We are a small firm that builds bomb disposal equipment to order for police and army teams, mostly one machine per customer. We need a tracked robot with an arm, a gripper and cameras, driven from a distance, that can take hold of a suspect object and carry it away.

1. Volume is about 30 a year.
2. Cost to make is at most €40,000 each. Tooling for the whole product is at most €8,000.
3. It must lift 12 kg straight ahead with the grip 800 mm beyond the front of its tracks, and 25 kg with the grip 150 mm beyond them.
4. It must hold objects from a few millimetres to 190 mm wide, and turn them any number of times without letting go.
5. It must drive at 1.5 km/h or more, climb a 30° ramp and mount a 120 mm kerb.
6. Two people lift it into a van, so it may weigh 70 kg at most. Stowed, it must fit a bay 1,000 mm long, 470 mm wide and 600 mm high.
7. The operator needs a view that can be turned about, from at least 850 mm above the ground.
8. One charge must give three hours of mixed driving and arm work. Our vans carry chargers of 29 V and 10 A with an M16 plug.
9. It must work by radio, and also on our control cable, which ends in an 8-pole M16 plug.
10. An emergency stop on the robot must cut power to all drives while the picture stays on. The arm must not sink and the gripper must not open when power goes.
11. It works in rain and mud, and is hosed down afterwards.
12. We service it ourselves with ordinary workshop tools. Wearing parts must come out without cutting or welding.

# The design

**What 12 kg at arm's length does**

The brief asks for the grip 800 mm ahead of the tracks. An arm of 560 mm link, 450 mm forearm and 301 mm from wrist to pads reaches 1,311 mm from the shoulder, which puts the pads 884 mm beyond the tracks.

There, 12 kg gives 12 × 9.81 × 1.311 = 154 N·m at the shoulder. The arm's own weight adds about 75 N·m by estimate. At the elbow the load gives 88 N·m and the arm about 25. At the wrist the load gives 35 N·m.

The 25 kg load would ask 74 N·m of the wrist if the hand were level. I let the hand hang for anything above 12 kg, which keeps the wrist drive small.

**Tracks whose front end is also an outrigger**

A robot of 62 kg tips about its foremost ground contact. A plain track loop would end at the large front wheels, 1,108 mm behind the outstretched load. With the centre of mass an estimated 87 mm behind them, 62 × 87 / 1,108 = 4.9 kg would tip it. Separate flippers would cure that, but they need belts of their own.

Instead each track runs on over a nose wheel, on a lever that swings about the front wheel's axle. Nose down, the tipping edge moves 170 mm forward and the limit rises to 62 × 257 / 938 = 17 kg. Nose up by 28°, the wheel's centre stands 137 mm high, above the 120 mm kerb.

If all 74 kg rests on the nose wheels, the frame needs 726 N × 0.17 m = 123 N·m. An electric screw cylinder gives 2.3 kN on a lever of at least 80 mm, or 184 N·m.

The 30° ramp needs 62 × 9.81 × 0.5 = 304 N. Two 200 W gearmotors give 20 N·m each at a belt radius of 69 mm, together 580 N. The sprockets turn at 450° a second, so the robot drives at 0.54 m/s.

**The shoulder is pushed, not geared**

A reducer on the shoulder axis would have to carry about 230 N·m, and I want that axis for the elbow's drive. A screw cylinder beside the link does the work. A 150 W motor with a 26:1 gearhead and a Tr12x3 screw pushes 4.1 kN, and 5.7 kN at peak. With the link level, where the load is greatest, the lever is 61 mm. That gives 250 N·m.

The cylinder stands 52 mm to the left of the link's mid-plane, so its upper pin is a cantilever. At the link's face it sees 4,100 × 32 / 402 = 326 MPa, and 454 MPa at peak. It is therefore 16 mm alloy steel, turned from bar that is bought quenched and tempered and yields at about 750 MPa.

**The elbow's motor stays at the shoulder**

Motor, brake and strain-wave set make a stack 161 mm wide. At the elbow it would block the forearm, which straddles the link, and would be one more weight to lift. I put it on the shoulder axis and run a 520 chain inside the link.

The motor's 1.2 N·m × 160 × 9/8 × 0.7 gives 151 N·m, against 113 needed with 12 kg. With 25 kg and a level forearm the need is about 135. The chain pulls 150 / 0.0232 = 6.5 kN and breaks at 38 kN. The elbow's nine teeth are cut on its shaft, so no key has to carry the torque.

**Wrist, roll and grip**

The wrist motor sits in the forearm and drives a smaller strain-wave set by belt: 0.2 × 3 × 121 × 0.65 = 47 N·m. The load takes 35 of that; the hand's own weight comes on top and is still to be worked out. A hollow roll actuator with a slip ring lets the hand turn endlessly.

Two parallelogram fingers open to 215 mm. An M8 screw closes them with up to 400 N at each pad. At a friction of 0.5 that holds 400 N, against 245 N for 25 kg. Wet or muddy pads may give only 0.3, which holds 240 N and lets 25 kg slip. Twice what that load needs is 2 × 245 / (2 × 0.3) = 817 N at each pad, for which the nut's pull rises from 5.1 to 10.4 kN. The motor already draws the 2 A that the slip ring can carry, so it must be geared lower. A pinion of 16 teeth and a wheel of 46 would do that on the same centres, but the wheel would run into the screws that hold the gripper's body. Before release, base, gears, screw, nut and fingers must therefore be laid out anew for that force; the heavier hand will take some of the margin of shoulder, elbow and wrist. The model still has the 400 N gripper, without any of these changes. Until then the operator may lift no more than 12 kg with wet or muddy pads, since 240 N is twice that weight. With a lead angle of 3.2°, against a friction angle of about 6° for greased steel on bronze, the thread locks itself, so the gripper needs no brake.

**Turret and mast**

A crossed-roller ring takes the arm's tilting moment in one bearing and leaves a 26 mm bore for cables. A worm drive of 50:1 turns it with 60 N·m. With the ground tilted 10°, the loaded arm asks for about 36.

The mast puts the camera's tilt axis at 939 mm and folds forward by hand. Friction washers hold it where it is let go, and a pin locks both ends of its swing.

**Thirty a year, with one mould**

The cost and tooling limits rule out castings and moulded housings. The hull is laser-cut and folded 5052 sheet and plate, welded, because that alloy bends and welds well. Its axle seats and nearly all its threads are finished after welding.

Most arm parts are milled or turned from 6061. The turret table, cheeks and clevis are in stronger 7075. Hub, head and forearm are split into halves, so that a cutter reaches their inner rooms. The gear guard and cable clamp are printed. The tracks alone need a mould. An aramid ply inside the rubber takes the pull.

Motors, reducers, bearings, lead screws, cameras and battery are bought. The bare strain-wave sets share housings with the arm, which saves their own cases.

**Power that can vanish safely**

A 25.6 V, 35 Ah lithium iron phosphate pack suits the 29 V charger. The stop button opens the contactor, and every spring brake falls in. Logic and video are fed ahead of that contactor. The greased cylinder screws can run back, so their motor brakes are essential.

The arm's harness passes through the turret, makes a loop beside the shoulder, runs along the link and enters it 160 mm short of the elbow. It then winds round the elbow's shaft as a flat coil, because the elbow turns 289°. Gaskets, O-rings and lip seals close the hull.

**Build and service from both faces of the hull**

The welded hull first gets its axles, track drives, nose frame and tracks. Battery and boards are built on the belly plate and go in from below. The turret is built on the deck, which is screwed on from above, and its leads are plugged in through a hatch. The arm follows from the base outward, then the mast.

A worn chain draws the new one in, through a mouth at the hub and a window in the link. With the side rail off, the nose axle slides back to free a track.

**Check against the brief**

- Volume of 30: met by the choice of processes, with one mould.
- Cost and tooling: not costed; both sums must stand against €40,000 and €8,000 before release. Cut, milled and turned parts, bare reducers and a single mould serve them.
- 12 kg at 800 mm: not shown yet. 250 N·m against about 230, at 884 mm, leaves 9% on an estimated arm weight; to be worked out again with the weight of the stronger hand, and the cylinder's motor geared lower if it falls short. Tipping at 17 kg is an estimate to be tested.
- 25 kg at 150 mm: missed with wet or muddy pads, until the stronger gripper has held 25 kg with them. With dry pads it is met by calculation about 200 mm ahead, only with the hand hanging: 25 × 9.81 × 0.628 = 154 N·m at the shoulder, no more than 12 kg asks at full reach.
- Grip width: met, 215 mm. Endless turning: met.
- Speed: met, 1.9 km/h. Ramp: force met, track grip to be tested. Kerb: to be tested.
- Mass: met, 62 kg. Stowed size: met at about 900 × 420 × 545 mm, with the link raised 15°, the elbow folded, the mast down and the aerial turned in.
- View: met, 939 mm.
- Three hours: 896 Wh allows an average of 299 W. To be tested.
- Charger: voltage and M16 plug fit, but the 10 A charge fuse would run at its full rating for hours and must become 15 A. Radio and cable: met, by a modem and an 8-pole M16 socket.
- Stop and holding: the stop is met in the circuit. The elbow's brake holds 1 × 160 × 9/8 = 180 N·m against 135; the torques of the other brakes must be fixed in their orders. All to be tested on each robot.
- Rain and hosing: to be tested. The slots for the nut's pins let water into the gripper's hood, so the motor and camera there must be changed for sealed ones first.
- Service: met with hand tools for tracks, sprockets, wheels and chain. Jaw pads and the cylinders' rod guides are glued, so they need a scraper and heat. The battery comes out only from below, in the workshop.

The main weakness is to the side. The tracks are 390 mm wide, so at full reach sideways the controller allows only 3.5 kg, and nothing toward the stern. The van keeps the robot narrow. The brief names no load to the side, so the buyer must say whether this is enough; the answer isn't in yet. The shoulder's margin with the link level is small, and the cylinder's pin is the part to inspect first.

design.py (build123d, millimetres) builds the pieces and their assembly, and ends with product, the parts list, where each made piece names the folder of its shop programs. Its other words: bodies: what moves as one, the first standing still; joins: how the copies of a body hold; joints: a tree, each at 0 in the pose drawn; stops: copies that meet at the end of a range; loops: pins that close a linkage; couples: gears, screws, belts and cables; cables: drawn only; order: each copy with the way it comes from, and how far; show: about six seconds of the product at work; bends: pressed aside as the other moves; yearly: how many are made in a year; spec: the ratings, loads, sizes and flows of such a product; drives: what moves each axis; tools: tool points with their payload. Part 1 of 4:

FILE: design.py
"""Tracked bomb disposal robot: hull on two tracks with a lifting nose, five-axis arm with gripper, folding camera mast."""

import math
from contextlib import contextmanager
from functools import cache

from build123d import *


# The robot faces -y. On the arm, a link's X runs along it, Y is its upper side and Z its joint axis, toward the robot's right.

# ---- Screws
PITCH = {2: 0.4, 2.5: 0.45, 3: 0.5, 4: 0.7, 5: 0.8, 6: 1, 8: 1.25, 12: 1.5, 15: 1, 16: 1, 22: 1}
CLEAR = {2: 2.4, 2.5: 2.9, 3: 3.4, 4: 4.5, 5: 5.5, 6: 6.6, 8: 9}
CAP_HEAD = {2: 3.8, 2.5: 4.5, 3: 5.5, 4: 7, 5: 8.5, 6: 10, 8: 13}
CAP_BORE = {2: 4.3, 3: 6, 4: 8, 5: 9, 6: 11, 8: 14}
KEY = {2: 1.5, 2.5: 2, 3: 2.5, 4: 3, 5: 4, 6: 5, 8: 6}
SUNK_HEAD = 2.24  # countersunk head, in diameters
LEAD_IN = 0.5
TIGHT, SNUG = 0.02, 0.01  # a bearing's seat is so much under its size, and its journal so much over
BEARINGS = {"688": (8, 16, 5), "6001": (12, 28, 8), "6004": (20, 42, 12), "6005": (25, 47, 12),
            "6710": (50, 62, 6), "6804": (20, 32, 7), "6814": (70, 90, 10), "7002": (15, 32, 9)}


def ring_of(pitch_circle, count, start=0):
    """Points on a bolt circle."""
    return [polar(pitch_circle / 2, start + 360 * k / count) for k in range(count)]


def polar(r, degrees, x=0, y=0):
    return x + r * math.cos(math.radians(degrees)), y + r * math.sin(math.radians(degrees))


def grid(xs, ys):
    return [(x, y) for x in xs for y in ys]


# ---- Hull
hull_half, side_t, belly_t, belly_bend = 118, 8, 4, 5
floor_z, deck_z, deck_t, rim_t = 38, 180, 8, 8
gasket_t, gasket_gap = 1, 0.85
foam_t, foam_gap = 1.5, 1  # the gaskets of thin covers
rim_z = deck_z - deck_t - gasket_gap - rim_t
deck_front, stern_y, stern_chamfer = -136, 335, 22
bow_tip, keel_front = (-197, 108), -172
bow_top = (bow_tip[0] + rim_z - bow_tip[1], rim_z)  # the upper bow slopes at 45 degrees
hull_line = [(stern_y, rim_z), (stern_y, floor_z + stern_chamfer), (stern_y - stern_chamfer, floor_z), (keel_front, floor_z), bow_tip, bow_top]
inside_half = hull_half - side_t
opening_half, opening_y = 97, (-121, 316)
deck_screws = grid((-104, 104), (-127, -52, 23, 98, 173, 248, 323)) + grid((-35, 35), (323,))
hatch_at, hatch_size, hatch_lap, hatch_t = (10, 181), (140, 230), 14, 3  # over the fuses and the plugs
hatch_screws = grid((-77, 77), (-122, -41, 41, 122)) + grid((0,), (-122, 122))
well_half, well_y, well_lap = 96, (-105, 226), 14  # the opening in the floor
plate_top = floor_z - gasket_gap
plate_screws = grid((-103, 103), range(-112, 234, 69)) + grid((-34.5, 34.5), (-112, 233))
bow_lamp_x, bow_lamp_down, bow_lamp_screws = 88, 27, (18, 36)  # measured down the bow
bow_gland = (-42, 16)
stern_holes = {"Stop button": (60, 143, 22), "Main switch": (10, 143, 22), "Charge socket": (-35, 143, 16), "Tether socket": (-70, 143, 16)}
guard_x, guard_t, guard_z, guard_depth = (-94, 31, 82), 8, (110, 163), 24  # ribs that stand 8 proud of the stop button

# ---- Running gear
track_x, track_w, belt_t, cleat_h, cleat_w = 165, 60, 6, 6, (19, 14)
lug_w, lug_h, lug_l = 11, 7, (14, 9)
cord_w, cord_t, cord_groove = 52, 1, 2  # the ply of cords in the middle of the belt
wheel_w, wheel_dish, wheel_groove = 52, 8, 14
road_d, front_d, sprocket_d, sprocket_teeth = 84, 132, 132, 11
tread_z = belt_t + cleat_h
road_at = [(0, tread_z + road_d / 2), (130, tread_z + road_d / 2)]
front_at, nose_at, sprocket_at = (-168, tread_z + front_d / 2), (-338, tread_z + road_d / 2), (268, 92)
track_wheels = [(*sprocket_at, sprocket_d / 2), (*front_at, front_d / 2), (*nose_at, road_d / 2), (*road_at[1], road_d / 2)]
track_cleats = 40
hub_half = wheel_w / 2 - wheel_dish
drive_hole, drive_screws, drive_motor_screws = 78.3, ring_of(95, 6), ring_of(64, 4, 45)
sprocket_mid, sprocket_disc_t, sprocket_screws = track_x - hull_half, 12, ring_of(80, 5)
rail_ends, rail_h, rail_t, rail_x = ((332, 146), (-160, 117)), 26, 12, 210
rail_l = math.dist(*rail_ends)
rail_slope = math.degrees(math.atan2(rail_ends[0][1] - rail_ends[1][1], rail_ends[0][0] - rail_ends[1][0]))
rail_posts, rail_holes = (85, 345), (0, 40, 410, 450, 490)  # from its front end
post_at = [polar(s, rail_slope, *rail_ends[1]) for s in rail_posts]

# ---- Nose frame: two levers that swing about the axles of the front wheels
lever_x, lever_t, lever_l = 120, 10, math.dist(front_at, nose_at)
lever_droop = math.degrees(math.atan2(front_at[1] - nose_at[1], front_at[0] - nose_at[0]))
cross_bar_at, bar_d, take_up, lever_tip = 78, 16, 12, 22
nose_lift = 28
nose_pivot, nose_eye = (-158, 176), (155, 26)  # the eye: along the lever and above it

# ---- Turret; its sizes count from the axis, at the top of the deck
turret_y, table_d, table_z, table_t = -43, 180, 9, 14
table_top = table_z + table_t
housing_d = 162  # the seat of a V-ring 160 L
slew_sizes, slew_z = (55, 120, 15), -7  # crossed-roller ring with plain holes in both rings
slew_inner, slew_outer, turret_screws = ring_of(65, 8, 22.5), ring_of(105, 8, 22.5), ring_of(144, 8, 22.5)
cable_bore = 26
worm_module, worm_teeth, worm_pitch_d, worm_z, worm_face = 2, 50, 25, -37, 16
worm_helix = math.degrees(math.asin(worm_module / worm_pitch_d))
worm_lead = math.pi * worm_module / math.cos(math.radians(worm_helix))
worm_x = (worm_teeth * worm_lead / math.pi + worm_pitch_d) / 2
worm_half, worm_thread_half, worm_plate_t = 39, 15, 8
worm_deck_screws = grid((86,), (-19, 0, 19))
worm_plate_screws, worm_motor_screws = [(23.5, -13), (23.5, 13), (3, 24.5)], ring_of(35, 4, 45)
reader_screws, gear_guard_screws = grid((-52,), (-8, 8)), [polar(58, a) for a in (135, 225, 300)]
junction_x, junction_y, junction_h = (-62, 28), (-39, 17), 25
junction_screws = grid((-56, 22), (-33, 11))
junction_top_plug, junction_front_gland, junction_side_gland = (-40, -14), 8, -12
turret_camera_at, small_camera_screws = (-32, -54), grid((-9, 9), (0,))

# ---- Arm
shoulder_y, shoulder_z = 35, 272
link_l, link_angle, link_range = 560, 54, (0, 120)
forearm_l, forearm_angle, elbow_range = 450, -6.7, (-135, 154)  # the elbow's range counts from the straight arm
link_w, link_h, link_wall, link_tube = 40, 70, 3, (60, 520)
cheek_x, cheek_t, barrel_d = 21, 14, 100
cheek_foot, cheek_screws, cheek_dowel = (18, 76), (40, 55, 70), 28
hub_r, hub_tongue, head_tongue, chain_room = 46, 110, 130, 10
hub_screws, hub_joint = ring_of(58, 6, 30), (0, 39.5)
hub_back, hub_mouth, hub_cover_size, hub_cover_screws = 36, 38, (56, 36), grid((-24, 24), (-13, 13))  # the chain is laid on through it
link_screws = grid((75, 98, 475, 505), (-20, 20))
link_pin_at, link_clip, link_clamp, link_grommet = 450, 250, 315, 400
link_cable_y, clamp_screws = 6, (-24, 24)
window_at, window_size, window_cover_size, window_screws = 270, (100, 24), (124, 34), grid((-56, 56), (-9, 9))  # over the turnbuckle
lid_t, harness_r, harness_slot = 2, 29.2, 4
coil_room, coil_angle, coil_exit_angle = (33, 67), 1170, -30
coil_exit = polar(19, coil_exit_angle)
chain_pitch, chain_roller, chain_teeth, chain_tooth_w = 15.875, 10.2, (8, 9), 5.8  # sealed chain 520
chain_plate, chain_sides = 15, (3.2, 9.3)
chain_r = [chain_pitch / 2 / math.sin(math.pi / n) for n in chain_teeth]
reducer_screws, pinion_screws = ring_of(75, 12), ring_of(30, 8)  # the holes of a strain wave set of size 25
barrel_cap_screws, motor_cap_screws, motor_lead = ring_of(94, 6), ring_of(78, 6, 30), (-35, 0)
forearm_r, forearm_half, fork_half, web_z, forearm_edge = 36, 38, 24, 28, 6
forearm_box = [(158, 36), (90, 3), (90, -36), (410, -36), (410, 36)]
forearm_screws, forearm_dowels = [(100, -12), (116, 4), (403.5, -12), (403.5, 12)], [(112, -27), (403.5, 27)]
dowel_fit, dowel_float = 4.02, 1  # in the left half the wrist's dowel has a hole, and the elbow's a slot that points at it
cover_t, cover_half, cover_start, channel_start = 2.5, 28, 26, 40
cover_screws, cover_end_screw = grid((55, 235, 404), (-23, 23)), (forearm_l + 25.5, 0)
cap_d, cap_h, cap_screws, elbow_hex = 72, 13, ring_of(57, 3, 60), 21
elbow_camera_at = (58, 9)
wrist_motor_at, wrist_motor_screws, pulley_teeth, belt_pitch = 350, ring_of(28, 4, 45), (12, 36), 3  # HTD 3M
wrist_fixed_screws, wrist_output_screws = ring_of(19, 6), ring_of(54, 12, 15)  # the holes of a strain wave set of size 17
wrist_boss_d, wrist_boss_z, wrist_spline_z, wrist_cable_z = 50 + SNUG, 16, (-10.5, -4), -17
wrist_seat_d = 32.02  # the left half slips over the hand's bearing, which is set in retaining compound
wrist_half, wrist_neck, roll_d, roll_l = 23, 41, 72, 56
roll_flange_x = wrist_neck + roll_l + 8
roll_hub_screws, roll_screws, roll_output_screws = grid((-10, 10), (-16, 16)), ring_of(66, 6), ring_of(26, 4)
forearm_boards, arm_board_at = (216, 286), (153, -9)

# ---- Gripper; X counts from the roll flange
grip_base_t, grip_motor_y, grip_teeth, grip_pin_z = 16, 31, (26, 36), 8.5
grip_screws = grid((-24, 24), (-4.5, 4.5)) + grid((-17, 17), (41.5,))
grip_motor_screws, grip_wire_hole = ring_of(17, 3, 90), (19, 23)
grip_slot, grip_top, grip_bottom, grip_front = 13.1, 19, -26, 86
grip_floor_half, grip_relief_x = 29, 23  # the slot's floor ends in a land on each side
finger_pivot, guide_offset, finger_l, finger_h, jaw_tongue = (52, 25), (-12, 14), 105, 26, 16
nut_pin_z, pad_inset, pad_t, jaw_h, jaw_span = 8.5, 8, 3, 36, (9, 80)
nut_span, grip_thread = (-9, 15), (31.65, 79)
opening, widest_opening, fork_l = 100, 215, 28
hood_screws, hand_lamp_z, hand_lamp_screws = grid((62,), (-19, 19)), 11, (72, 80)


def finger_angle(gap):
    return math.degrees(math.asin((gap / 2 + pad_inset - finger_pivot[1]) / finger_l))


finger_mid = round((finger_angle(0) + finger_angle(widest_opening)) / 2)

# ---- Screw cylinders of shoulder and nose; Z counts from the rear eye
cylinder_x, shoulder_pivot = 52, (-30, table_top + 22)
case_half, case_z, lid_z, gear_teeth = 21, (12, 35), 55, 34
case_screws, cylinder_motor_screws = grid((-16.5, gear_teeth + 16.5), (-16.5, 16.5)), ring_of(28, 4, 45)
eye_w, eye_r, pin_d, clevis_w = 12, 11, 12, 32.2
clevis_screws = [(-11, -3), (11, -3), (0, 32)]
cylinder_tube_z, eye_reach, nut_l, screw_lead = 45, 20, 14, 3
cylinder_tube_d, rod_d, rod_bore = 24, 18, 14
spigot_l, rod_thread_l = 15, 19
gear_z, gear_play, gear_face, gear_pin_z, grease_at = (19, 34.5), 0.25, 8, 23, (gear_teeth / 2, 28)
cylinders = {"Shoulder": {"rod": 264, "tube": 232, "screw": 272}, "Nose": {"rod": 67, "tube": 72, "screw": 110}}

# ---- Mast
block_x, block_y, block_h = (-137, -78), (135, 300), 28
radio_room, aerial_lead = ((-115, -81), (152, 248)), (-104, 14)
block_screws, block_plug, block_hole = [(-110, 142), (-87, 142), (-95, 262), (-95, 292)], (-89, 172), (-88, 238)
mast_at, mast_pivot_z, tongue_t, tongue_r = (-119, 274), 252, 12, 13
fork_screws = grid((0,), (-8, 14))
socket_z, ring_z, collar_z, mast_cable_z = (281, 340), (555, 585), (855, 890), 292
lower_tube, upper_tube, tube_wall, socket_depth = 34, 30, 2, 40
head_z, head_size, tilt_z, pan_angle, tilt_angle = (900, 962), 36, 939, 5, -14
head_cap_screws = [(-12.5, 14), (12.5, -20)]
camera_half, camera_w, camera_lens_z, camera_bore_l = (62, 29), 54, 29, 10
camera_cover_screws, camera_screws = grid((-48, 14), (-24.5, 24.5)), (-15, 25)
camera_lamps = grid((-camera_lens_z - 10, -camera_lens_z + 10), (32,))
aerial_at, aerial_way, aerial_l = (-128, 196), (-0.67, 0.56, 0.49), 215

# ---- Inside the hull
battery_size, battery_y, pad_gap = (188, 296, 77), 60, 2
tray_z, tray_t, tray_half, tray_y = plate_top + battery_size[2] + 2 * pad_gap, 3, 95, (-103, 223)
tray_posts = grid((-88, 88), (-96, 216))
board_t, board_lift = 1.6, 5
driver_size, driver_holes = (64, 44), grid((-28, 28), (-18, 18))
main_size, main_holes = (120, 80), grid((-55, 55), (-35, 35))
driver_plugs = {"in": (-18, 15), "on": (18, 15), "motor": (15, -15), "encoder": (-16, -16)}
main_plugs = {"logic supply": (30, 33), "motor rail": (46, 20), "stop button": (14, 33), "contactor": (-46, -33), "tether": (-38, 33), "radio": (-50, 22),
              "mast": (-47, 8), "arm": (38, -33), "turret": (50, -20), "track driver": (50, -10), "right lamp": (-50, -18), "left lamp": (-50, -6),
              **{f"driver {k + 1}": (-32 + 17 * k, -33) for k in range(4)}}
arm_board_size, arm_board_holes = (44, 40), grid((-18, 18), (-16, 16))
arm_plugs = {"harness": (0, 13), "bus": (14, 0), "camera": (-17, 0), "hand": (0, -15)}
driver_at, main_at = grid((-61, 5), (52, 100)), (-32, 168)
driver_turn = (180, 0, 180, 0)  # the motor plugs of the two rows lie toward each other
track_driver_at, track_driver_holes = (62, 170), grid((-25, 25), (-33, 33))
contactor_at, foot_holes = (-77, -14), grid((0,), (-27, 27))
battery_poles, tray_notch = {"plus": 40, "minus": -10}, ((-18, 48), 210)
shelf_y, shelf_z, shelf_t, fuse_at, fuse_block_at = (234, 290), 136, 4, (48, 262), (-28, 262)
fuse_ways = {"joints": -14, "charge": 0, "logic": 14}


# ======================================================== Sketches and features

def frame(origin, z=(0, 0, 1), x=None):
    return Plane(origin=origin, z_dir=z, x_dir=x or ((1, 0, 0) if abs(Vector(z).normalized().X) < 0.9 else (0, 1, 0)))


def top(z):
    """A face at height z that looks up."""
    return Plane.XY.offset(z)


def under(z):
    """A face at height z that looks down; its points are given through flipped()."""
    return Plane(origin=(0, 0, z), x_dir=(1, 0, 0), z_dir=(0, 0, -1))


def flipped(points):
    return [(x, -y) for x, y in points]


def moved(points, by):
    return [(x + by[0], y + by[1]) for x, y in points]


def runs(circles):
    """For each circle (x, y, r) of a counter-clockwise wrap: the angles at which the band arrives and leaves."""
    leave = []
    for (x0, y0, r0), (x1, y1, r1) in zip(circles, circles[1:] + circles[:1]):
        leave.append(math.degrees(math.atan2(y1 - y0, x1 - x0) - math.acos((r0 - r1) / math.hypot(x1 - x0, y1 - y0))))
    return [(a, a + (b - a) % 360) for a, b in zip(leave[-1:] + leave, leave)]


def wrap(*circles, grow=0):
    """The face inside a band that is laid counter-clockwise round circles (x, y, r); r = 0 is a corner."""
    circles = [(x, y, r + grow) for x, y, r in circles]
    angles, edges = runs(circles), []
    for k, ((x, y, r), (a, b)) in enumerate(zip(circles, angles)):
        if r:
            edges.append(Edge.make_three_point_arc(*(polar(r, t, x, y) for t in (a, (a + b) / 2, b))))
        x1, y1, r1 = circles[(k + 1) % len(circles)]
        edges.append(Edge.make_line(polar(r, b, x, y), polar(r1, b, x1, y1)))
    return Face(Wire(edges))


def stations(circles, count, grow, start):
    """Evenly spaced places on such a band, X pointing outward; the first lies at the angle start on the first circle."""
    circles = [(x, y, r + grow) for x, y, r in circles]
    legs = []
    for k, ((x, y, r), (a, b)) in enumerate(zip(circles, runs(circles))):
        x1, y1, r1 = circles[(k + 1) % len(circles)]
        p = polar(r, b, x, y)
        legs.append((r * math.radians(b - a), lambda s, x=x, y=y, r=r, a=a: (polar(r, t := a + math.degrees(s / r), x, y), t)))
        legs.append((math.dist(p, polar(r1, b, x1, y1)), lambda s, p=p, b=b: (polar(s, b + 90, *p), b)))
    total, places = sum(length for length, _ in legs), []
    for n in range(count):
        s = (circles[0][2] * math.radians((start - runs(circles)[0][0]) % 360) + total * n / count) % total
        for length, where in legs:
            if s <= length:
                places.append(Location(*where(s)))
                break
            s -= length
    return places


def outline(points, r=0):
    """A polygon with rounded corners; a point may carry its own radius as a third number."""
    corners = []
    for before, p, after in zip(points[-1:] + points, points, points[1:] + points[:1]):
        at, radius = Vector(*p[:2]), p[2] if len(p) > 2 else r
        u, v = (Vector(*before[:2]) - at).normalized(), (Vector(*after[:2]) - at).normalized()
        half = math.radians(u.get_angle(v)) / 2
        reach = radius / math.tan(half)
        corners.append((at + u * reach, at + (u + v).normalized() * (radius / math.sin(half) - radius), at + v * reach) if radius else (at,))
    edges = []
    for corner, following in zip(corners, corners[1:] + corners[:1]):
        edges += [Edge.make_three_point_arc(*corner)] if len(corner) > 1 else []
        edges += [Edge.make_line(corner[-1], following[0])] if (corner[-1] - following[0]).length > 1e-6 else []
    return Face(Wire(edges))


def rect(x, y, r=0):
    return outline([(x[0], y[0]), (x[1], y[0]), (x[1], y[1]), (x[0], y[1])], r)


def centred(w, h, r=0):
    return rect((-w / 2, w / 2), (-h / 2, h / 2), r)


def disc(d, at=(0, 0)):
    return Face(Wire.make_circle(d / 2, Plane(origin=at)))


def slot(a, b, w):
    return wrap((*a, w / 2), (*b, w / 2))


def pad(sketch, z0, z1, plane=Plane.XY, mode=Mode.ADD):
    """Extrudes a sketch, or several, from z0 to z1 above the plane."""
    faces = [plane.offset(z0) * face for face in (sketch if isinstance(sketch, list) else [sketch])]
    extrude(faces, amount=z1 - z0, dir=plane.z_dir, mode=mode)


def pocket(sketch, z0, z1, plane=Plane.XY):
    pad(sketch, z0, z1, plane, Mode.SUBTRACT)


def lathe_points(profile):
    """A turned outline of (diameter, z) or (diameter, z, chamfer) as plain (radius, z) corners."""
    points, out = [Vector(p[0] / 2, p[1]) for p in profile], []
    for k, (p, at) in enumerate(zip(profile, points)):
        neighbours = (points[k - 1], points[(k + 1) % len(points)])
        out += [at + (n - at).normalized() * p[2] for n in neighbours] if len(p) > 2 else [at]
    return [(round(p.X, 4), round(p.Y, 4)) for p in out]


def turn(profile, plane=Plane.XY, points=((0, 0),), mode=Mode.ADD):
    """Revolves a turned outline about the plane's normal, at each point."""
    section = Face(Wire.make_polygon([(r, 0, z) for r, z in lathe_points(profile)]))
    solid = Solid.revolve(section, 360, Axis.Z)
    add([plane.location * Pos(*p) * solid for p in points], mode=mode)


def sleeve(bore, d, z0, z1):
    return [(bore, z0), (d, z0), (d, z1), (bore, z1)]


def drill(plane, points, d, depth):
    turn(sleeve(0, d, -depth, 0), plane, points, Mode.SUBTRACT)


def seat(plane, points, d, depth):
    """A bored or reamed hole with its lead-in."""
    turn([(0, -depth), (d, -depth), (d, -LEAD_IN), (d + 2 * LEAD_IN, 0), (0, 0)], plane, points, Mode.SUBTRACT)


def tap(plane, points, size, depth):
    """A blind thread, with its core hole two pitches deeper."""
    core, end = size - PITCH[size], depth + 2 * PITCH[size]
    turn([(0, -end), (core, -end), (core, -depth), (size, -depth), (size, 0), (0, 0)], plane, points, Mode.SUBTRACT)


def counterbore(plane, points, size, depth, sunk):
    turn([(0, -depth), (CLEAR[size], -depth), (CLEAR[size], -sunk), (CAP_BORE[size], -sunk), (CAP_BORE[size], 0), (0, 0)], plane, points, Mode.SUBTRACT)


def countersink(plane, points, size, depth):
    head = SUNK_HEAD * size
    turn([(0, -depth), (CLEAR[size], -depth), (CLEAR[size], (CLEAR[size] - head) / 2), (head, 0), (0, 0)], plane, points, Mode.SUBTRACT)


def flat(r, z0, z1):
    """Mills a flat on a shaft, r from its axis on the +X side."""
    pocket(rect((r, r + 20), (-20, 20)), z0, z1)


def d_shape(d, r):
    """The section of a shaft with such a flat."""
    y = math.sqrt(d * d / 4 - r * r)
    return Face(Wire([Edge.make_three_point_arc((r, y), (-d / 2, 0), (r, -y)), Edge.make_line((r, -y), (r, y))]))


def keyseat(d, w, depth, z0, z1):
    """A seat for a DIN 6885 A key on the +X side of a shaft."""
    pocket(slot((0, z0 + w / 2), (0, z1 - w / 2), w - 0.02), d / 2 - depth, d / 2 + 1, Plane.YZ)


def gear(module, teeth, backlash=0.1, helix=0, addendum=1):
    """The section of an involute wheel of 20 degrees, with a tooth on +X."""
    stretch = 1 / math.cos(math.radians(helix))
    r, pressure = module * stretch * teeth / 2, math.atan(math.tan(math.radians(20)) * stretch)
    base, tip, root = r * math.cos(pressure), r + addendum * module, r - 1.25 * module

    def half(radius):
        t = math.acos(min(base / radius, 1))
        return math.degrees(math.pi / 2 / teeth - backlash / 2 / r + math.tan(pressure) - pressure - math.tan(t) + t)

    edges, step, radii = [], 360 / teeth, (root, (root + tip) / 2, tip)
    for a in (k * step for k in range(teeth)):
        edges += [Edge.make_three_point_arc(*(polar(q, a - half(q)) for q in radii)),
                  Edge.make_three_point_arc(polar(tip, a - half(tip)), polar(tip, a), polar(tip, a + half(tip))),
                  Edge.make_three_point_arc(*(polar(q, a + half(q)) for q in radii[::-1])),
                  Edge.make_line(polar(root, a + half(root)), polar(root, a + step - half(root)))]
    return Face(Wire(edges))


def chain_gaps(k):
    """The tooth gaps of a chain wheel, one of them on +X."""
    r, seat_r = chain_r[k], chain_roller / 2 + 0.15
    return [wrap((*polar(r, a), seat_r), (*polar(r + 5, a), seat_r + 2.4)) for a in range(0, 360, 360 // chain_teeth[k])]


def plain(profile):
    """A piece that is only turned."""
    with BuildPart() as p:
        turn(profile)
    return p.part


def flat_piece(sketch, thickness, holes=(), d=CLEAR[3]):
    """A cover or gasket that is only cut from sheet."""
    with BuildPart() as p:
        pad(sketch, 0, thickness)
        drill(top(thickness), holes, d, thickness)
    return p.part


# ======================================================== Standard parts

def make_screw(kind, size, length):
    tip = [(0, -length), (size, -length, 0.1 * size)]
    head, key = {"Cap": ([(size, 0), (CAP_HEAD[size], 0), (CAP_HEAD[size], size, 0.08 * size), (0, size)], KEY[size]),
                 "Button": ([(size, 0), (1.9 * size, 0), (1.9 * size, 0.1 * size), (1.5 * size, 0.38 * size), (0.8 * size, 0.55 * size), (0, 0.55 * size)], 0.63 * size),
                 "Sunk": ([(size, -0.62 * size), (SUNK_HEAD * size, 0), (0, 0)], 0.63 * size),
                 "Set": ([(size, 0), (0, 0)], 0.5 * size)}[kind]
    with BuildPart() as p:
        turn(tip + head)
        pocket(outline(ring_of(key * 1.155, 6)), head[-1][1] - 0.45 * size, head[-1][1])
    return p.part


def make_ring(bore, d, height):
    """Washers, spacers, seals and plain bushes."""
    return plain(sleeve(bore, d, 0, height))


def make_dowel(d, length):
    return plain([(0, 0), (d, 0, 0.4), (d, length, 0.4), (0, length)])


def make_spring_pin(d, length):
    """It is 0.2 over size when free, and is drawn nearly as it sits"""
    return plain([(d / 2, 0), (d + 0.08, 0, 0.3), (d + 0.08, length, 0.3), (d / 2, length)])


def race_d(name):
    bore, d, _ = BEARINGS[name]
    return bore + 0.32 * (d - bore)


def make_inner_ring(name):
    return plain(sleeve(BEARINGS[name][0], race_d(name), 0, BEARINGS[name][2]))


def make_outer_ring(name):
    """With its balls and its two seals, which stand back from the faces."""
    (bore, d, w), gap = BEARINGS[name], race_d(name) + 0.6
    land = d - 0.28 * (d - bore)
    return plain([(gap, 0.4), (land, 0.4), (land, 0), (d, 0, 0.3), (d, w, 0.3), (land, w), (land, w - 0.4), (gap, w - 0.4)])


def make_key(w, h, length):
    with BuildPart() as p:
        pad(slot((0, w / 2), (0, length - w / 2), w), 0, h, Plane.YZ)
    return p.part


def make_clip():
    with BuildPart() as p:
        turn(sleeve(9, 18.5, 0, 1.1))
        pocket(outline([(0, -3.8), (10, -5), (10, 5), (0, 3.8)]), 0, 1.1)
    return p.part


def make_o_ring(bore, cord):
    with BuildPart() as p:
        Torus((bore + cord) / 2, cord / 2)
    return p.part


def make_gland():
    with BuildPart() as p:
        turn([(7, -8), (12, -8), (12, 5.5), (16.7, 5.5), (16.7, 16), (12, 22), (7, 22)])
        pad(outline(ring_of(17.3, 6)), 0, 3.5)
        drill(top(22), [(0, 0)], 7, 30)
    return p.part


def make_connector():
    """A round M16 panel socket with its keyed plug on it."""
    return plain([(7, -5), (16, -5), (16, 0), (20, 0), (20, 3), (16, 3), (16, 6), (20, 6, 1), (20, 18, 1), (17, 18), (17, 30), (11, 38), (7, 38)])


def make_gearmotor(d, length, pilot, screws, size, shaft):
    """Its face lies at z = 0; the gearhead, the motor and the cap over brake and encoder follow below."""
    with BuildPart() as p:
        turn([(0, -length), (d - 2, -length, 1.5), (d - 2, -0.84 * length), (d - 1, -0.84 * length), (d - 1, -0.42 * length),
              (d, -0.42 * length), (d, 0, 0.5), (pilot, 0), (pilot, 2), (shaft + 0.1, 2), (shaft + 0.1, -12), (0, -12)])
        drill(top(0), screws, size, 2.5 * size)
    return p.part


def make_motor_shaft(d, length, pin=None):
    """With a flat, or with a cross hole (d, z) for a pin."""
    with BuildPart() as p:
        turn([(0, -11.9), (d, -11.9), (d, length, 0.3), (0, length)])
        if pin:
            drill(Plane.YZ.offset(d / 2), [(0, pin[1])], pin[0], d)
        else:
            flat(d / 2 - 0.5, 4, length)
    return p.part


def make_small_camera(w, h, length):
    """A sealed camera that stands on z = 0 and looks along -Y."""
    with BuildPart() as p:
        pad(rect((-w / 2, w / 2), (0, h), 4), -length / 2, length / 2, Plane.XZ)
        pocket(rect((4 - w / 2, w / 2 - 4), (4, h - 4), 2), length / 2 - 3, length / 2, Plane.XZ)
        turn([(0, length / 2 - 3), (16, length / 2 - 3), (16, length / 2), (12, length / 2), (10, length / 2 - 1.5), (0, length / 2 - 1)], Plane.XZ, [(0, h / 2)])
        drill(under(0), small_camera_screws, 3, 7)
    return p.part


# ======================================================== Hull: welded from plate and sheet

def bow_face(x=0, down=0):
    """The outside of the upper bow; its Y points up the slope."""
    y, z = polar(-down, 45, *bow_top)
    return Plane(origin=(x, y, z), x_dir=(1, 0, 0), z_dir=(0, -1, 1))


def stern_face(x=0, z=0):
    return Plane(origin=(x, stern_y, z), x_dir=(1, 0, 0), z_dir=(0, 1, 0))


def make_hull_side():
    with BuildPart() as p:
        pad(outline([(*hull_line[0], 0), *hull_line[1:-1], (*hull_line[-1], 0)], belly_bend + belly_t), 0, side_t)
        drill(top(side_t), [sprocket_at], drive_hole, side_t)
        drill(top(side_t), moved(drive_screws, sprocket_at), 5, side_t)
        drill(top(side_t), [*road_at, front_at], 14, side_t)
        drill(top(side_t), post_at, CLEAR[8], side_t)
    return p.part


def well(lap=0):
    return rect((-well_half - lap, well_half + lap), (well_y[0] - lap, well_y[1] + lap), 6)


def make_belly():
    """Stern, floor and both bow plates, folded from one sheet."""
    ways = [(Vector(*b) - Vector(*a)).normalized() for a, b in zip(hull_line, hull_line[1:])]
    normals = [Vector(w.Y, -w.X) for w in ways]
    inner = [Vector(*p) + (a + b) * (belly_t / (1 + a.dot(b))) for p, a, b in zip(hull_line, normals[:1] + normals, normals + normals[-1:])]
    radii = [0, 1, 1, 1, 1, 0]
    section = [(*p, k * (belly_bend + belly_t)) for p, k in zip(hull_line, radii)] + [(p.X, p.Y, k * belly_bend) for p, k in zip(inner, radii)][::-1]
    with BuildPart() as p:
        pad(outline(section), -inside_half, inside_half, Plane.YZ)
        pocket(well(), floor_z, floor_z + belly_t)
        drill(under(floor_z), flipped(plate_screws), 4, belly_t)
        for x, z, d in stern_holes.values():
            drill(stern_face(x, z), [(0, 0)], d, belly_t)
        for x in (-bow_lamp_x, bow_lamp_x):
            drill(bow_face(x, bow_lamp_down), [(0, 0)], 8, belly_t)
            drill(bow_face(x, bow_lamp_down), [(0, -s) for s in bow_lamp_screws], CLEAR[4], belly_t)
        drill(bow_face(*bow_gland), [(0, 0)], 12, belly_t)
    return p.part


def make_belly_plate():
    """It carries the battery and the boards, which come out with it from below. Z points outward."""
    with BuildPart() as p:
        pad(well(well_lap), 0, belly_t)
        countersink(top(belly_t), plate_screws, 4, belly_t)
        countersink(top(belly_t), tray_posts, 5, belly_t)
    return p.part


def make_belly_gasket():
    with BuildPart() as p:
        pad(well(well_lap) - well(), 0, gasket_t)
        drill(top(gasket_t), plate_screws, CLEAR[4], gasket_t)
    return p.part


def deck_frame(front, thickness, holes):
    with BuildPart() as p:
        pad(rect((-hull_half, hull_half), (front, stern_y), 2), 0, thickness)
        pocket(rect((-opening_half, opening_half), opening_y, 6), 0, thickness)
        drill(top(thickness), deck_screws, holes, thickness)
    return p.part


def make_hull_rim():
    return deck_frame(bow_top[0], rim_t, 5)


def make_deck_gasket():
    return deck_frame(deck_front, gasket_t, CLEAR[5])


def make_bow_lug():
    foot = polar(-16, 45, *bow_top)
    with BuildPart() as p:
        pad(wrap((*nose_pivot, eye_r), (*foot, 0), (*bow_top, 0), (bow_top[0], rim_z + rim_t, 0)), 0, (clevis_w - eye_w - 0.2) / 2)
        drill(top(clevis_w), [nose_pivot], pin_d, clevis_w)
    return p.part


def make_stern_guard():
    """Three of them take the knock when the robot backs into a wall or rears up on a stair"""
    (z0, z1), y = guard_z, stern_y + guard_depth
    return flat_piece(outline([(stern_y, z0, 0), (y, z0 + guard_depth), (y, z1), (stern_y, z1, 0)], 8), guard_t)


def fuse_threads():
    return [p for place in (fuse_at, fuse_block_at) for p in moved([(y, x) for x, y in foot_holes], place)]


def make_fuse_shelf():
    """It bridges the track motors under the hatch"""
    return flat_piece(rect((-inside_half, inside_half), shelf_y), shelf_t, fuse_threads(), 3)


def make_deck():
    turret = (0, turret_y)
    with BuildPart() as p:
        pad(rect((-hull_half, hull_half), (deck_front, stern_y), 2), -deck_t, 0)
        pocket(Pos(*hatch_at) * centred(*hatch_size, 10), -deck_t, 0)
        drill(top(0), [turret], 130.3, deck_t)
        drill(top(0), [block_hole], 12, deck_t)
        countersink(top(0), deck_screws, 5, deck_t)
        drill(top(0), moved(turret_screws, turret), 6, deck_t)
        drill(top(0), moved(hatch_screws, hatch_at), 4, deck_t)
        drill(top(0), block_screws + moved(worm_deck_screws, turret), 5, deck_t)
    return p.part


def make_hatch(thickness=hatch_t):
    with BuildPart() as p:
        pad(centred(*(s + 2 * hatch_lap for s in hatch_size), 8), 0, thickness)
        drill(top(thickness), hatch_screws, CLEAR[4], thickness)
    return p.part


def make_hatch_gasket():
    with BuildPart() as p:
        add(make_hatch(gasket_t))
        pocket(centred(*hatch_size, 10), 0, gasket_t)
    return p.part


def make_bow_lamp():
    with BuildPart() as p:
        pad(rect((-15, 15), (-56, 0), 2), 0, 9)
        turn([(0, 0), (30, 0), (30, 16, 2), (22, 16), (22, 14), (0, 15.5)])
        drill(under(0), [(0, s) for s in bow_lamp_screws], 4, 8)
    return p.part


def make_panel_part(d, head, height, depth):
    """A sealed switch or socket that screws into the stern plate."""
    return plain([(0, -depth), (d - 2, -depth), (d - 2, -6), (d, -6), (d, 0), (d + 5, 0), (d + 5, 3), (d - 3, 3), (d - 3, height - 6), (head, height - 6), (head, height, 2), (0, height)])


# ======================================================== Running gear

def cord_ply():
    return wrap(*track_wheels, grow=(belt_t + cord_t) / 2) - wrap(*track_wheels, grow=(belt_t - cord_t) / 2)


def make_track_cord():
    """An endless ply of aramid cords, which carries the track's pull"""
    with BuildPart() as p:
        pad(cord_ply(), -cord_w / 2, cord_w / 2)
    return p.part


def make_track():
    """An endless rubber belt round its cord ply, with cleats outside and a row of drive lugs inside.
    A series is pressed as a ring; the mould here has the shape in which the belt runs"""
    places = stations(track_wheels, track_cleats, belt_t / 2, 0)
    cleat = outline([(0, -cleat_w[0] / 2), (belt_t / 2 + cleat_h, -cleat_w[1] / 2), (belt_t / 2 + cleat_h, cleat_w[1] / 2), (0, cleat_w[0] / 2)])
    lug = outline([(0, lug_l[0] / 2), (-belt_t / 2 - lug_h, lug_l[1] / 2), (-belt_t / 2 - lug_h, -lug_l[1] / 2), (0, -lug_l[0] / 2)])
    groove = rect((-belt_t, -cord_t / 2 + 0.02), (-cord_groove / 2, cord_groove / 2))
    with BuildPart() as p:
        pad(wrap(*track_wheels, grow=belt_t), -track_w / 2, track_w / 2)
        pad([place * cleat for place in places], -track_w / 2, track_w / 2)
        pocket(wrap(*track_wheels), -track_w / 2, track_w / 2)
        pad([place * lug for place in places], -lug_w / 2, lug_w / 2)
        pocket(cord_ply(), -cord_w / 2, cord_w / 2)
        # The ribs of the mould that hold the ply in the middle leave grooves between the lugs
        pocket([place * groove for place in stations(track_wheels, 2 * track_cleats, belt_t / 2, 0)[1::4]], -track_w / 2, track_w / 2)
    return p.part


def wheel_profile(d):
    w, g, (_, seat_d, seat_l) = wheel_w / 2, wheel_groove / 2, BEARINGS["6001"]
    half = [(d - 2 * lug_h - 2, g), (d, g), (d, w, 1), (d - 8, w), (d - 18, hub_half), (seat_d - TIGHT, hub_half, LEAD_IN), (seat_d - TIGHT, hub_half - seat_l), (24, hub_half - seat_l)]
    return half + [(p[0], -p[1], *p[2:]) for p in half[::-1]]


def make_road_wheel():
    return plain(wheel_profile(road_d))


def make_front_wheel():
    with BuildPart() as p:
        turn(wheel_profile(front_d))
        drill(top(hub_half), ring_of(74, 6), 25, 2 * hub_half)
    return p.part


axle_seat = track_x - hub_half - hull_half
axle_end = track_x + hub_half - 0.5 - hull_half
stub_axle_profile = [(0, -7.5), (13.98, -7.5, LEAD_IN), (13.98, 0), (24.96, 0), (24.96, axle_seat - 3, 1), (16, axle_seat - 3), (16, axle_seat),
                     (12, axle_seat), (12, axle_end, LEAD_IN), (0, axle_end)]


def make_stub_axle():
    with BuildPart() as p:
        turn(stub_axle_profile)
        tap(under(-7.5), [(0, 0)], 8, 16)
        tap(top(axle_end), [(0, 0)], 6, 13)
    return p.part


wheel_spacer_profile = sleeve(12.2, 16, 0, 2 * (hub_half - BEARINGS["6001"][2]))


def make_wheel_spacer():
    return plain(wheel_spacer_profile)


# The track drive
drive_housing_profile = [(42 - TIGHT, -side_t, LEAD_IN), (78, -side_t, 1), (78, 0), (106, 0), (106, 7, 1), (52, 7), (52, 32, 1), (35, 32, LEAD_IN), (35, 25), (33, 25), (33, 24), (42 - TIGHT, 24)]
drive_shaft_profile = [(0, -30), (13.98, -30, LEAD_IN), (13.98, -7), (20 + SNUG, -7, LEAD_IN), (20 + SNUG, 6), (25, 6), (25, 12),
                       (20 + SNUG, 12), (20 + SNUG, 32.5), (19.98, 32.5), (19.98, 62, LEAD_IN), (0, 62)]
web_in, web_out = sprocket_mid - sprocket_disc_t / 2, sprocket_mid + sprocket_disc_t / 2
drum_in, drum_out, rim_face = sprocket_mid - wheel_w / 2, sprocket_mid + wheel_w / 2, 68
sprocket_hub_profile = [(20, 33, LEAD_IN), (sprocket_d - 16, 33), (sprocket_d - 8, drum_in), (sprocket_d, drum_in, 1), (sprocket_d, web_in), (39.96, web_in), (39.96, 61, LEAD_IN), (20, 61)]
sprocket_rim_profile = [(CLEAR[8], 62), (40, 62), (40, web_out, LEAD_IN), (sprocket_d, web_out), (sprocket_d, drum_out, 1), (sprocket_d - 8, drum_out), (sprocket_d - 18, rim_face), (CLEAR[8], rim_face)]


def make_drive_housing():
    with BuildPart() as p:
        turn(drive_housing_profile)
        turn(sleeve(80.4, 85.6, 0, 1.6), mode=Mode.SUBTRACT)  # groove for an O-ring 81 x 2
        drill(top(7), drive_screws, CLEAR[5], 7)
        drill(top(7), drive_motor_screws, CLEAR[5], 7 + side_t)
    return p.part


def make_drive_shaft():
    with BuildPart() as p:
        turn(drive_shaft_profile)
        keyseat(14, 5, 3, -28, -10)
        keyseat(20, 6, 3.5, 36, 58)
        tap(top(62), [(0, 0)], 8, 15)
    return p.part


def make_track_motor():
    """Gearhead, flat motor, brake and encoder; z = 0 is its face."""
    with BuildPart() as p:
        turn([(0, -106), (60, -106, 2), (60, -86), (75, -86, 2), (75, -48), (76, -48), (76, 0, 1), (41.96, 0), (41.96, 2), (36, 2), (36, 0), (28.2, 0), (28.2, -26), (0, -26)])
        drill(top(0), drive_motor_screws, 5, 13)
    return p.part


def make_track_motor_hub():
    with BuildPart() as p:
        turn([(0, -25.9), (28, -25.9), (28, 1), (14, 1, LEAD_IN), (14, -22), (0, -22)])
        pocket(rect((0, 9.3), (-2.5, 2.5)), -22, 1)
    return p.part


def make_sprocket_hub():
    with BuildPart() as p:
        turn(sprocket_hub_profile)
        pocket(rect((0, 12.8), (-3, 3)), 33, 61)  # DIN 6885 keyway for a shaft of 20
        drill(top(web_in), sprocket_screws, 6, 8)
    return p.part


def make_sprocket_disc():
    r = sprocket_d / 2
    notch = outline([(r - lug_h - 1, -5.5), (r + 2, -8.5), (r + 2, 8.5), (r - lug_h - 1, 5.5)], 1)
    with BuildPart() as p:
        turn(sleeve(40.3, sprocket_d, 0, sprocket_disc_t))
        pocket([Rot(0, 0, 360 * k / sprocket_teeth) * notch for k in range(sprocket_teeth)], 0, sprocket_disc_t)
        drill(top(sprocket_disc_t), sprocket_screws, CLEAR[6], sprocket_disc_t)
    return p.part


def make_sprocket_rim():
    with BuildPart() as p:
        turn(sprocket_rim_profile)
        drill(top(rim_face), sprocket_screws, CLEAR[6], rim_face - web_out)
    return p.part


def make_side_rail():
    with BuildPart() as p:
        pad(slot((0, 0), (rail_l, 0), rail_h), -rail_t, 0)
        countersink(top(0), [(s, 0) for s in rail_posts], 8, rail_t)
        drill(top(0), [(s, 0) for s in rail_holes], 8, rail_t)  # threads for tools and lashing eyes
    return p.part


def bar_profile(d, length):
    return [(0, 0), (d, 0, LEAD_IN), (d, length, LEAD_IN), (0, length)]


def tapped_bar(profile, size, depth):
    with BuildPart() as p:
        turn(profile)
        tap(under(profile[0][1]), [(0, 0)], size, depth)
        tap(top(profile[-1][1]), [(0, 0)], size, depth)
    return p.part


rail_post_profile = bar_profile(bar_d, rail_x - rail_t - hull_half)
cross_bar_profile = bar_profile(bar_d, 2 * lever_x)
tray_post_profile = bar_profile(12, tray_z - plate_top)


def make_rail_post():
    return tapped_bar(rail_post_profile, 8, 16)


def make_cross_bar():
    return tapped_bar(cross_bar_profile, 8, 14)


def make_tray_post():
    return tapped_bar(tray_post_profile, 5, 12)


# ======================================================== Nose frame

nose_seat, nose_end = hull_half + axle_seat, hull_half + axle_end
nose_axle_profile = [(0, -nose_end), (12, -nose_end, LEAD_IN), (12, -nose_seat), (bar_d, -nose_seat), (bar_d, nose_seat), (12, nose_seat), (12, nose_end, LEAD_IN), (0, nose_end)]


def make_nose_axle():
    with BuildPart() as p:
        add(tapped_bar(nose_axle_profile, 6, 13))
        drill(Plane.YZ.offset(bar_d / 2), [(0, s * (lever_x + lever_t / 2)) for s in (-1, 1)], 5, bar_d)  # for the tension screws
    return p.part


def make_nose_lever():
    end = lever_l + lever_tip
    with BuildPart() as p:
        pad(wrap((0, 0, 22), (end - 6, -9, 6), (end - 6, 9, 6)), -lever_t / 2, lever_t / 2)
        seat(top(lever_t / 2), [(0, 0)], 28, lever_t)
        drill(top(lever_t / 2), [(cross_bar_at, 0)], CLEAR[8], lever_t)
        pocket(slot((lever_l - take_up, 0), (lever_l + take_up / 2, 0), bar_d + 0.1), -lever_t / 2, lever_t / 2)
        drill(Plane.YZ.offset(end), [(0, 0)], CLEAR[5], lever_tip)
    return p.part


def make_lever_bush():
    return plain([(25.02, -1.9), (35, -1.9), (35, 0), (28.02, 0), (28.02, lever_t, 0.3), (25.02, lever_t)])


def make_nose_yoke():
    """It sits on the cross bar and the nose axle, and takes the cylinder's eye."""
    w = clevis_w / 2
    with BuildPart() as p:
        x, y, end = *nose_eye, lever_l + take_up / 2 + 12
        pad(outline([(cross_bar_at - 12, -14), (end, -14), (end, 12), (x + eye_r, 12, 7), (x + eye_r, y + eye_r, eye_r), (x - eye_r, y + eye_r, eye_r), (x - eye_r, 12, 7), (cross_bar_at - 12, 12)], 12), -w, w)
        seat(top(w), [(cross_bar_at, 0)], bar_d + 0.03, clevis_w)
        seat(top(w), [nose_eye], pin_d, clevis_w)
        pocket(slot((lever_l - take_up, 0), (lever_l + take_up / 2, 0), bar_d + 0.2), -w, w)
        pocket(rect((cross_bar_at - 20, lever_l + 30), (12, 50)), -eye_w / 2 - 0.1, eye_w / 2 + 0.1)
        drill(Plane.XZ.offset(14), [(cross_bar_at, s) for s in (-9, 9)], 5, 14)
    return p.part


# ======================================================== Battery and electronics

def make_battery():
    with BuildPart() as p:
        pad(centred(*battery_size[:2], 6), 0, battery_size[2])
        turn(sleeve(0, 12, 0, 8), frame((0, battery_size[1] / 2, 45), (0, 1, 0)), grid(battery_poles.values(), (0,)))
    return p.part


def make_battery_pad():
    with BuildPart() as p:
        pad(centred(170, 270, 8), -1.5, 1.5)
    return p.part


def tray_threads():
    boards = [moved(driver_holes, at) for at in driver_at] + [moved(main_holes, main_at), moved(track_driver_holes, track_driver_at)]
    return [p for holes in boards for p in holes] + moved(foot_holes, contactor_at)


def make_tray():
    with BuildPart() as p:
        pad(rect((-tray_half, tray_half), tray_y, 6), 0, tray_t)
        pocket(rect(tray_notch[0], (tray_notch[1], tray_y[1] + 10), 4), 0, tray_t)  # for the battery's leads
        drill(top(tray_t), tray_posts, CLEAR[5], tray_t)
        drill(top(tray_t), tray_threads(), 3, tray_t)
    return p.part


def bare_board(size, holes):
    with BuildPart() as p:
        pad(centred(*size, 2), 0, board_t)
        drill(top(board_t), holes, 3.2, board_t)
    return p.part


def make_joint_driver():
    return bare_board(driver_size, driver_holes)


def make_main_board():
    return bare_board(main_size, main_holes)


def make_arm_board():
    return bare_board(arm_board_size, arm_board_holes)


def make_track_driver():
    with BuildPart() as p:
        pad(centred(58, 74, 2), 0, 3)
        pad(centred(40, 56), 3, 10)
        pad([rect((x, x + 2), (-28, 10)) for x in range(-19, 19, 6)], 10, 26)
        pad(rect((-20, 20), (16, 28)), 10, 20)
        drill(top(3), track_driver_holes, CLEAR[3], 3)
    return p.part


def make_footed_block(w, length, height):
    """A contactor or fuse holder, with two terminal studs."""
    with BuildPart() as p:
        pad(centred(12, 62, 3), 0, 3)
        pad(centred(w, length, 3), 0, height)
        turn(sleeve(0, 6, height, height + 5), points=grid((0,), (-12, 12)))
        drill(top(3), foot_holes, CLEAR[3], 3)
    return p.part


def make_fuse_block():
    """Three blade fuses, each between two studs of its own."""
    with BuildPart() as p:
        pad(centred(62, 12, 3), 0, 3)
        pad(centred(34, 42, 3), 0, 12)
        turn(sleeve(0, 6, 12, 17), points=grid((-10, 10), fuse_ways.values()))
        drill(top(3), [(y, x) for x, y in foot_holes], CLEAR[3], 3)
    return p.part


slew_top = slew_z + slew_sizes[2]
wheel_top = worm_z + worm_face / 2
# The rebate under the flange holds an O-ring 153 x 2
turret_housing_profile = [(90, -17), (130, -17, 1), (130, 0), (153, 0), (153, 1.6), (housing_d, 1.6), (housing_d, slew_top, 1), (120, slew_top, LEAD_IN), (120, slew_z), (90, slew_z)]
table_profile = [(cable_bore, 3, 1), (54.98, 3, LEAD_IN), (54.98, slew_top), (80, slew_top), (80, table_z), (table_d, table_z), (table_d, table_top, 1), (cable_bore, table_top, 1)]
turret_shaft_profile = [(cable_bore, wheel_top - 5, 1), (39.98, wheel_top - 5, LEAD_IN), (39.98, wheel_top), (80, wheel_top), (80, slew_z, LEAD_IN), (54.98, slew_z),
                        (54.98, -2, LEAD_IN), (cable_bore, -2)]
worm_tip = worm_pitch_d + 2 * worm_module
guard_floor, guard_room = worm_z - worm_face / 2 - 3, 108.4
gear_guard_profile = [(34, guard_floor, 1), (guard_room + 4, guard_floor), (guard_room + 4, wheel_top + 0.5), (guard_room, wheel_top + 0.5), (guard_room, guard_floor + 2),
                      (38, guard_floor + 2), (38, wheel_top - 6), (34, wheel_top - 6)]
worm_root, worm_groove_tip, worm_neck = worm_pitch_d - 2.5 * worm_module, 1.5, 19
worm_foot = worm_thread_half + (worm_tip - worm_neck) / 2  # the thread runs out in a cone of 45 degrees at each end
worm_profile = [(0, -worm_half), (15 + SNUG, -worm_half, LEAD_IN), (15 + SNUG, -30), (worm_neck, -30), (worm_neck, -worm_foot), (worm_tip, -worm_thread_half), (worm_tip, worm_thread_half),
                (worm_neck, worm_foot), (worm_neck, 30), (15 + SNUG, 30), (15 + SNUG, worm_half, LEAD_IN), (8, worm_half, LEAD_IN), (8, 17), (0, 17)]


def make_turret_housing():
    with BuildPart() as p:
        turn(turret_housing_profile)
        countersink(top(slew_top), turret_screws, 6, slew_top)
        drill(top(slew_z), slew_outer, 5, 10)
        drill(top(slew_z), reader_screws + gear_guard_screws, 3, 10)
    return p.part


def make_slew_outer():
    with BuildPart() as p:
        turn(sleeve(85, slew_sizes[1], 0, slew_sizes[2]))
        counterbore(top(slew_sizes[2]), slew_outer, 5, slew_sizes[2], 5.2)
    return p.part


def make_slew_inner():
    with BuildPart() as p:
        turn(sleeve(slew_sizes[0], 84.6, 0, slew_sizes[2]))
        drill(top(slew_sizes[2]), slew_inner, CLEAR[5], slew_sizes[2])
    return p.part


def make_v_ring():
    """It stands on the deck, and its lip wipes the underside of the table. It is stretched from 144 onto its seat and drawn as it sits"""
    d = housing_d - 0.2
    return plain([(d, 0), (d + 10, 0), (d + 13, 5), (d + 4, 5.5), (d + 13, table_z - 0.6), (d + 12, table_z + 0.2), (d, 6)])


def table_sunk_screws():
    return grid((-cheek_x - cheek_t / 2, cheek_x + cheek_t / 2), cheek_screws) + moved(clevis_screws, (cylinder_x, shoulder_pivot[0]))


def make_table():
    with BuildPart() as p:
        turn(table_profile)
        drill(top(table_top), slew_inner, 5, table_top - slew_top)
        drill(top(table_top), junction_screws, 4, table_top)
        countersink(under(table_z), flipped(table_sunk_screws()), 6, table_t)
        countersink(under(table_z), flipped(moved(small_camera_screws, turret_camera_at)), 3, table_t)
        drill(top(table_top), grid((-cheek_x - cheek_t / 2, cheek_x + cheek_t / 2), (cheek_dowel,)), 4.98, table_top)
    return p.part

def make_turret_shaft():
    with BuildPart() as p:
        turn(turret_shaft_profile)
        drill(top(slew_z), slew_inner, CLEAR[5], slew_z - wheel_top)
    return p.part


def make_worm_wheel():
    """Its throat wraps the worm. The hobbed flanks are drawn as those of a helical wheel"""
    twist = 360 * worm_face * math.tan(math.radians(worm_helix)) / (worm_teeth * worm_lead)
    section = Pos(0, 0, -worm_face / 2) * Rot(0, 0, -twist / 2) * gear(worm_module, worm_teeth, 0.15, worm_helix, 1.5)
    with BuildPart() as p:
        add(Solid.extrude_linear_with_rotation(section, (0, 0, 0), (0, 0, worm_face), twist))
        Torus(worm_x, worm_pitch_d / 2 - worm_module, mode=Mode.SUBTRACT)
        seat(top(worm_face / 2), [(0, 0)], 40, worm_face)
        seat(under(-worm_face / 2), [(0, 0)], 40, worm_face)
        counterbore(under(-worm_face / 2), slew_inner, 5, worm_face, 5.5)
    return p.part


def make_gear_guard():
    """A printed cup round the worm wheel. It keeps the grease in and the wiring out, and leads the cables into the turret's bore."""
    boss_top = turret_housing_profile[0][1]
    with BuildPart() as p:
        turn(gear_guard_profile)
        pad([disc(10, at) - disc(guard_room) for at in gear_guard_screws], guard_floor, boss_top)
        pocket(rect((worm_x - 19, worm_x), (-guard_room, guard_room)), guard_floor, boss_top)  # the worm's bracket closes this side
        pocket(outline([polar(r, a) for r, a in ((50, -40), (80, -40), (80, 40), (50, 40))]), guard_floor + 2, boss_top)
        drill(top(boss_top), gear_guard_screws, CLEAR[3], boss_top - guard_floor)
    return p.part


def make_worm():
    """One start, right-handed, cut in quenched and tempered bar; its groove crosses +X at z = 0."""
    inner, outer = worm_root / 2, worm_tip / 2 + 0.5
    wide = worm_groove_tip / 2 + (outer - inner) * math.tan(math.radians(20))
    groove = Face(Wire.make_polygon([(inner, 0, -worm_groove_tip / 2), (outer, 0, -wide), (outer, 0, wide), (inner, 0, worm_groove_tip / 2)]))
    one_turn = Solid.sweep(groove, Wire([Edge.make_helix(worm_lead, worm_lead, inner)]), is_frenet=True)
    with BuildPart() as p:
        turn(worm_profile)
        for k in range(-4, 4):
            add(Pos(0, 0, k * worm_lead) * one_turn, mode=Mode.SUBTRACT)
        drill(Plane.YZ.offset(9.5), [(0, 24.5)], 5, 9.5)
    return p.part


worm_outline = [(-18.5, -20), (29.5, -20), (29.5, -deck_t - worm_z), (-1, -deck_t - worm_z), (-18.5, 11)]


def make_worm_bracket():
    """It hangs from the deck. Z is the worm's axis, Y points up."""
    with BuildPart() as p:
        pad(outline(worm_outline, 2), -worm_half, worm_half)
        pocket(rect((-30, 17), (-29, 29), 7), -30, 16, Plane.XZ)  # a trough for the grease
        pocket(disc(guard_room, (-worm_x, 0)), -30, 16, Plane.XZ)  # clears the wheel
        pocket(disc(132, (-worm_x, 0)), -30, 18 + worm_z, Plane.XZ)  # clears the turret housing
        for face in (top(worm_half), under(-worm_half)):
            seat(face, [(0, 0)], 32 - TIGHT, 18)
        tap(top(worm_half), worm_plate_screws[:2], 4, 10)
        tap(under(-worm_half), flipped(worm_plate_screws[:2]), 4, 10)
        drill(top(worm_half), worm_plate_screws[2:], 4, 10)
        drill(under(-worm_half), flipped(worm_plate_screws[2:]), 4, 10)
        counterbore(frame((-worm_x, -20, 0), (0, -1, 0)), worm_deck_screws, 5, 20 - deck_t - worm_z, 6)
    return p.part


def make_worm_plate():
    with BuildPart() as p:
        pad(outline(worm_outline, 2), 0, worm_plate_t)
        drill(top(worm_plate_t), [(0, 0)], 22, worm_plate_t)
        drill(top(worm_plate_t), worm_plate_screws, CLEAR[4], worm_plate_t)
        countersink(top(worm_plate_t), worm_motor_screws, 3, worm_plate_t)
    return p.part


def make_encoder_reader():
    with BuildPart() as p:
        pad(rect((-58, -43.6), (-13, 13), 2), -9, 0)
        drill(top(0), reader_screws, CLEAR[3], 9)
    return p.part


def junction_faces():
    """Where the harness plug, the gland and the tool socket sit."""
    return (frame((*junction_top_plug, junction_h)), frame((junction_front_gland, junction_y[0], 11.5), (0, -1, 0)), frame((junction_x[0], junction_side_gland, 11.5), (-1, 0, 0)))


def junction_room():
    (x0, x1), (y0, y1) = junction_x, junction_y
    return outline([(x0 + 5, y0 + 11), (x0 + 11, y0 + 11, 2), (x0 + 11, y0 + 5), (x1 - 11, y0 + 5), (x1 - 11, y1 - 3), (x0 + 11, y1 - 3), (x0 + 11, y1 - 11, 2), (x0 + 5, y1 - 11)], 3.5)


def make_junction_gasket():
    with BuildPart() as p:
        pad(rect(junction_x, junction_y, 6) - junction_room(), 0, gasket_t)
        drill(top(gasket_t), junction_screws, CLEAR[4], gasket_t)
    return p.part


def make_junction_box():
    y0, y1 = junction_y
    with BuildPart() as p:
        pad(rect(junction_x, junction_y, 6), gasket_gap, junction_h)
        pocket(junction_room(), 0, junction_h - 5)
        counterbore(top(junction_h), junction_screws, 4, junction_h, 7)
        for face, d in zip(junction_faces(), (16, 12, 16)):
            drill(face, [(0, 0)], d, 5)
        drill(frame((0, y1, 11.5), (0, 1, 0)), [(0, 0)], 9, 3)
        drill(frame((turret_camera_at[0], y0, 11.5), (0, -1, 0)), [(0, 0)], 7, 5)
    return p.part


def make_cheek():
    """X is the turret's y, and Z runs across it from the inner face."""
    axis = (shoulder_y - turret_y, shoulder_z - deck_z)
    foot = frame((0, table_top, cheek_t / 2), (0, -1, 0))
    with BuildPart() as p:
        pad(wrap((cheek_foot[0], table_top, 0), (cheek_foot[1], table_top, 0), (*axis, barrel_d / 2)), 0, cheek_t)
        drill(top(cheek_t), [axis], 85, cheek_t)
        seat(top(cheek_t), [axis], 90 - TIGHT, 11)
        tap(foot, grid(cheek_screws, (0,)), 6, 18)
        drill(foot, [(cheek_dowel, 0)], 5.02, 9)
    return p.part


def make_left_cheek():
    with BuildPart() as p:
        add(make_cheek())
    return p.part


def make_right_cheek():
    with BuildPart() as p:
        add(mirror(make_cheek(), Plane.XY, mode=Mode.PRIVATE))
    return p.part


def make_clevis():
    """The foot of the shoulder cylinder; z = 0 is the table, and the pin lies along X."""
    h, w = shoulder_pivot[1] - table_top, clevis_w / 2
    with BuildPart() as p:
        pad(outline([(-eye_r, 0, 0), (40, 0, 0), (40, 12, 3), (eye_r, 12, 7), (eye_r, h + eye_r, eye_r), (-eye_r, h + eye_r, eye_r)]), -w, w, Plane.YZ)
        pocket(rect((-20, 50), (9, 40)), -eye_w / 2 - 0.1, eye_w / 2 + 0.1, Plane.YZ)
        seat(Plane.YZ.offset(w), [(0, h)], pin_d, clevis_w)
        tap(under(0), flipped(clevis_screws[:2]), 6, 12.6)
        drill(top(9), clevis_screws[2:], 6, 9)
    return p.part


case_plan = ((-case_half, gear_teeth + case_half), (-case_half, case_half))
gear_l = gear_z[1] - gear_z[0]
gear_profile = [(10, 0, 0.3), (24, 0, LEAD_IN), (24, gear_l - gear_face), (gear_teeth + 2, gear_l - gear_face), (gear_teeth + 2, gear_l), (10, gear_l, 0.3)]
rod_guide_profile = [(18.06, -10), (19.88, -10, 0.3), (19.88, 0), (24, 0), (24, 2, 0.5), (18.06, 2)]
eye_thread = (-eye_reach - 2, -eye_reach - 2 - spigot_l)
rod_eye_profile = [(0, eye_thread[1]), (15, eye_thread[1], 1), (15, eye_thread[0]), (13.5, eye_thread[0]), (13.5, -eye_reach), (18, -eye_reach), (18, -13), (22, -8), (22, 5), (10, eye_r), (0, eye_r)]
pin_groove = clevis_w + 0.2
clevis_pin_profile = [(0, -pin_groove - 3.5), (pin_d - 0.04, -pin_groove - 3.5, LEAD_IN), (pin_d - 0.04, -pin_groove - 1.15), (9, -pin_groove - 1.15), (9, -pin_groove),
                      (pin_d - 0.04, -pin_groove), (pin_d - 0.04, 0), (17, 0), (17, 3, LEAD_IN), (0, 3)]
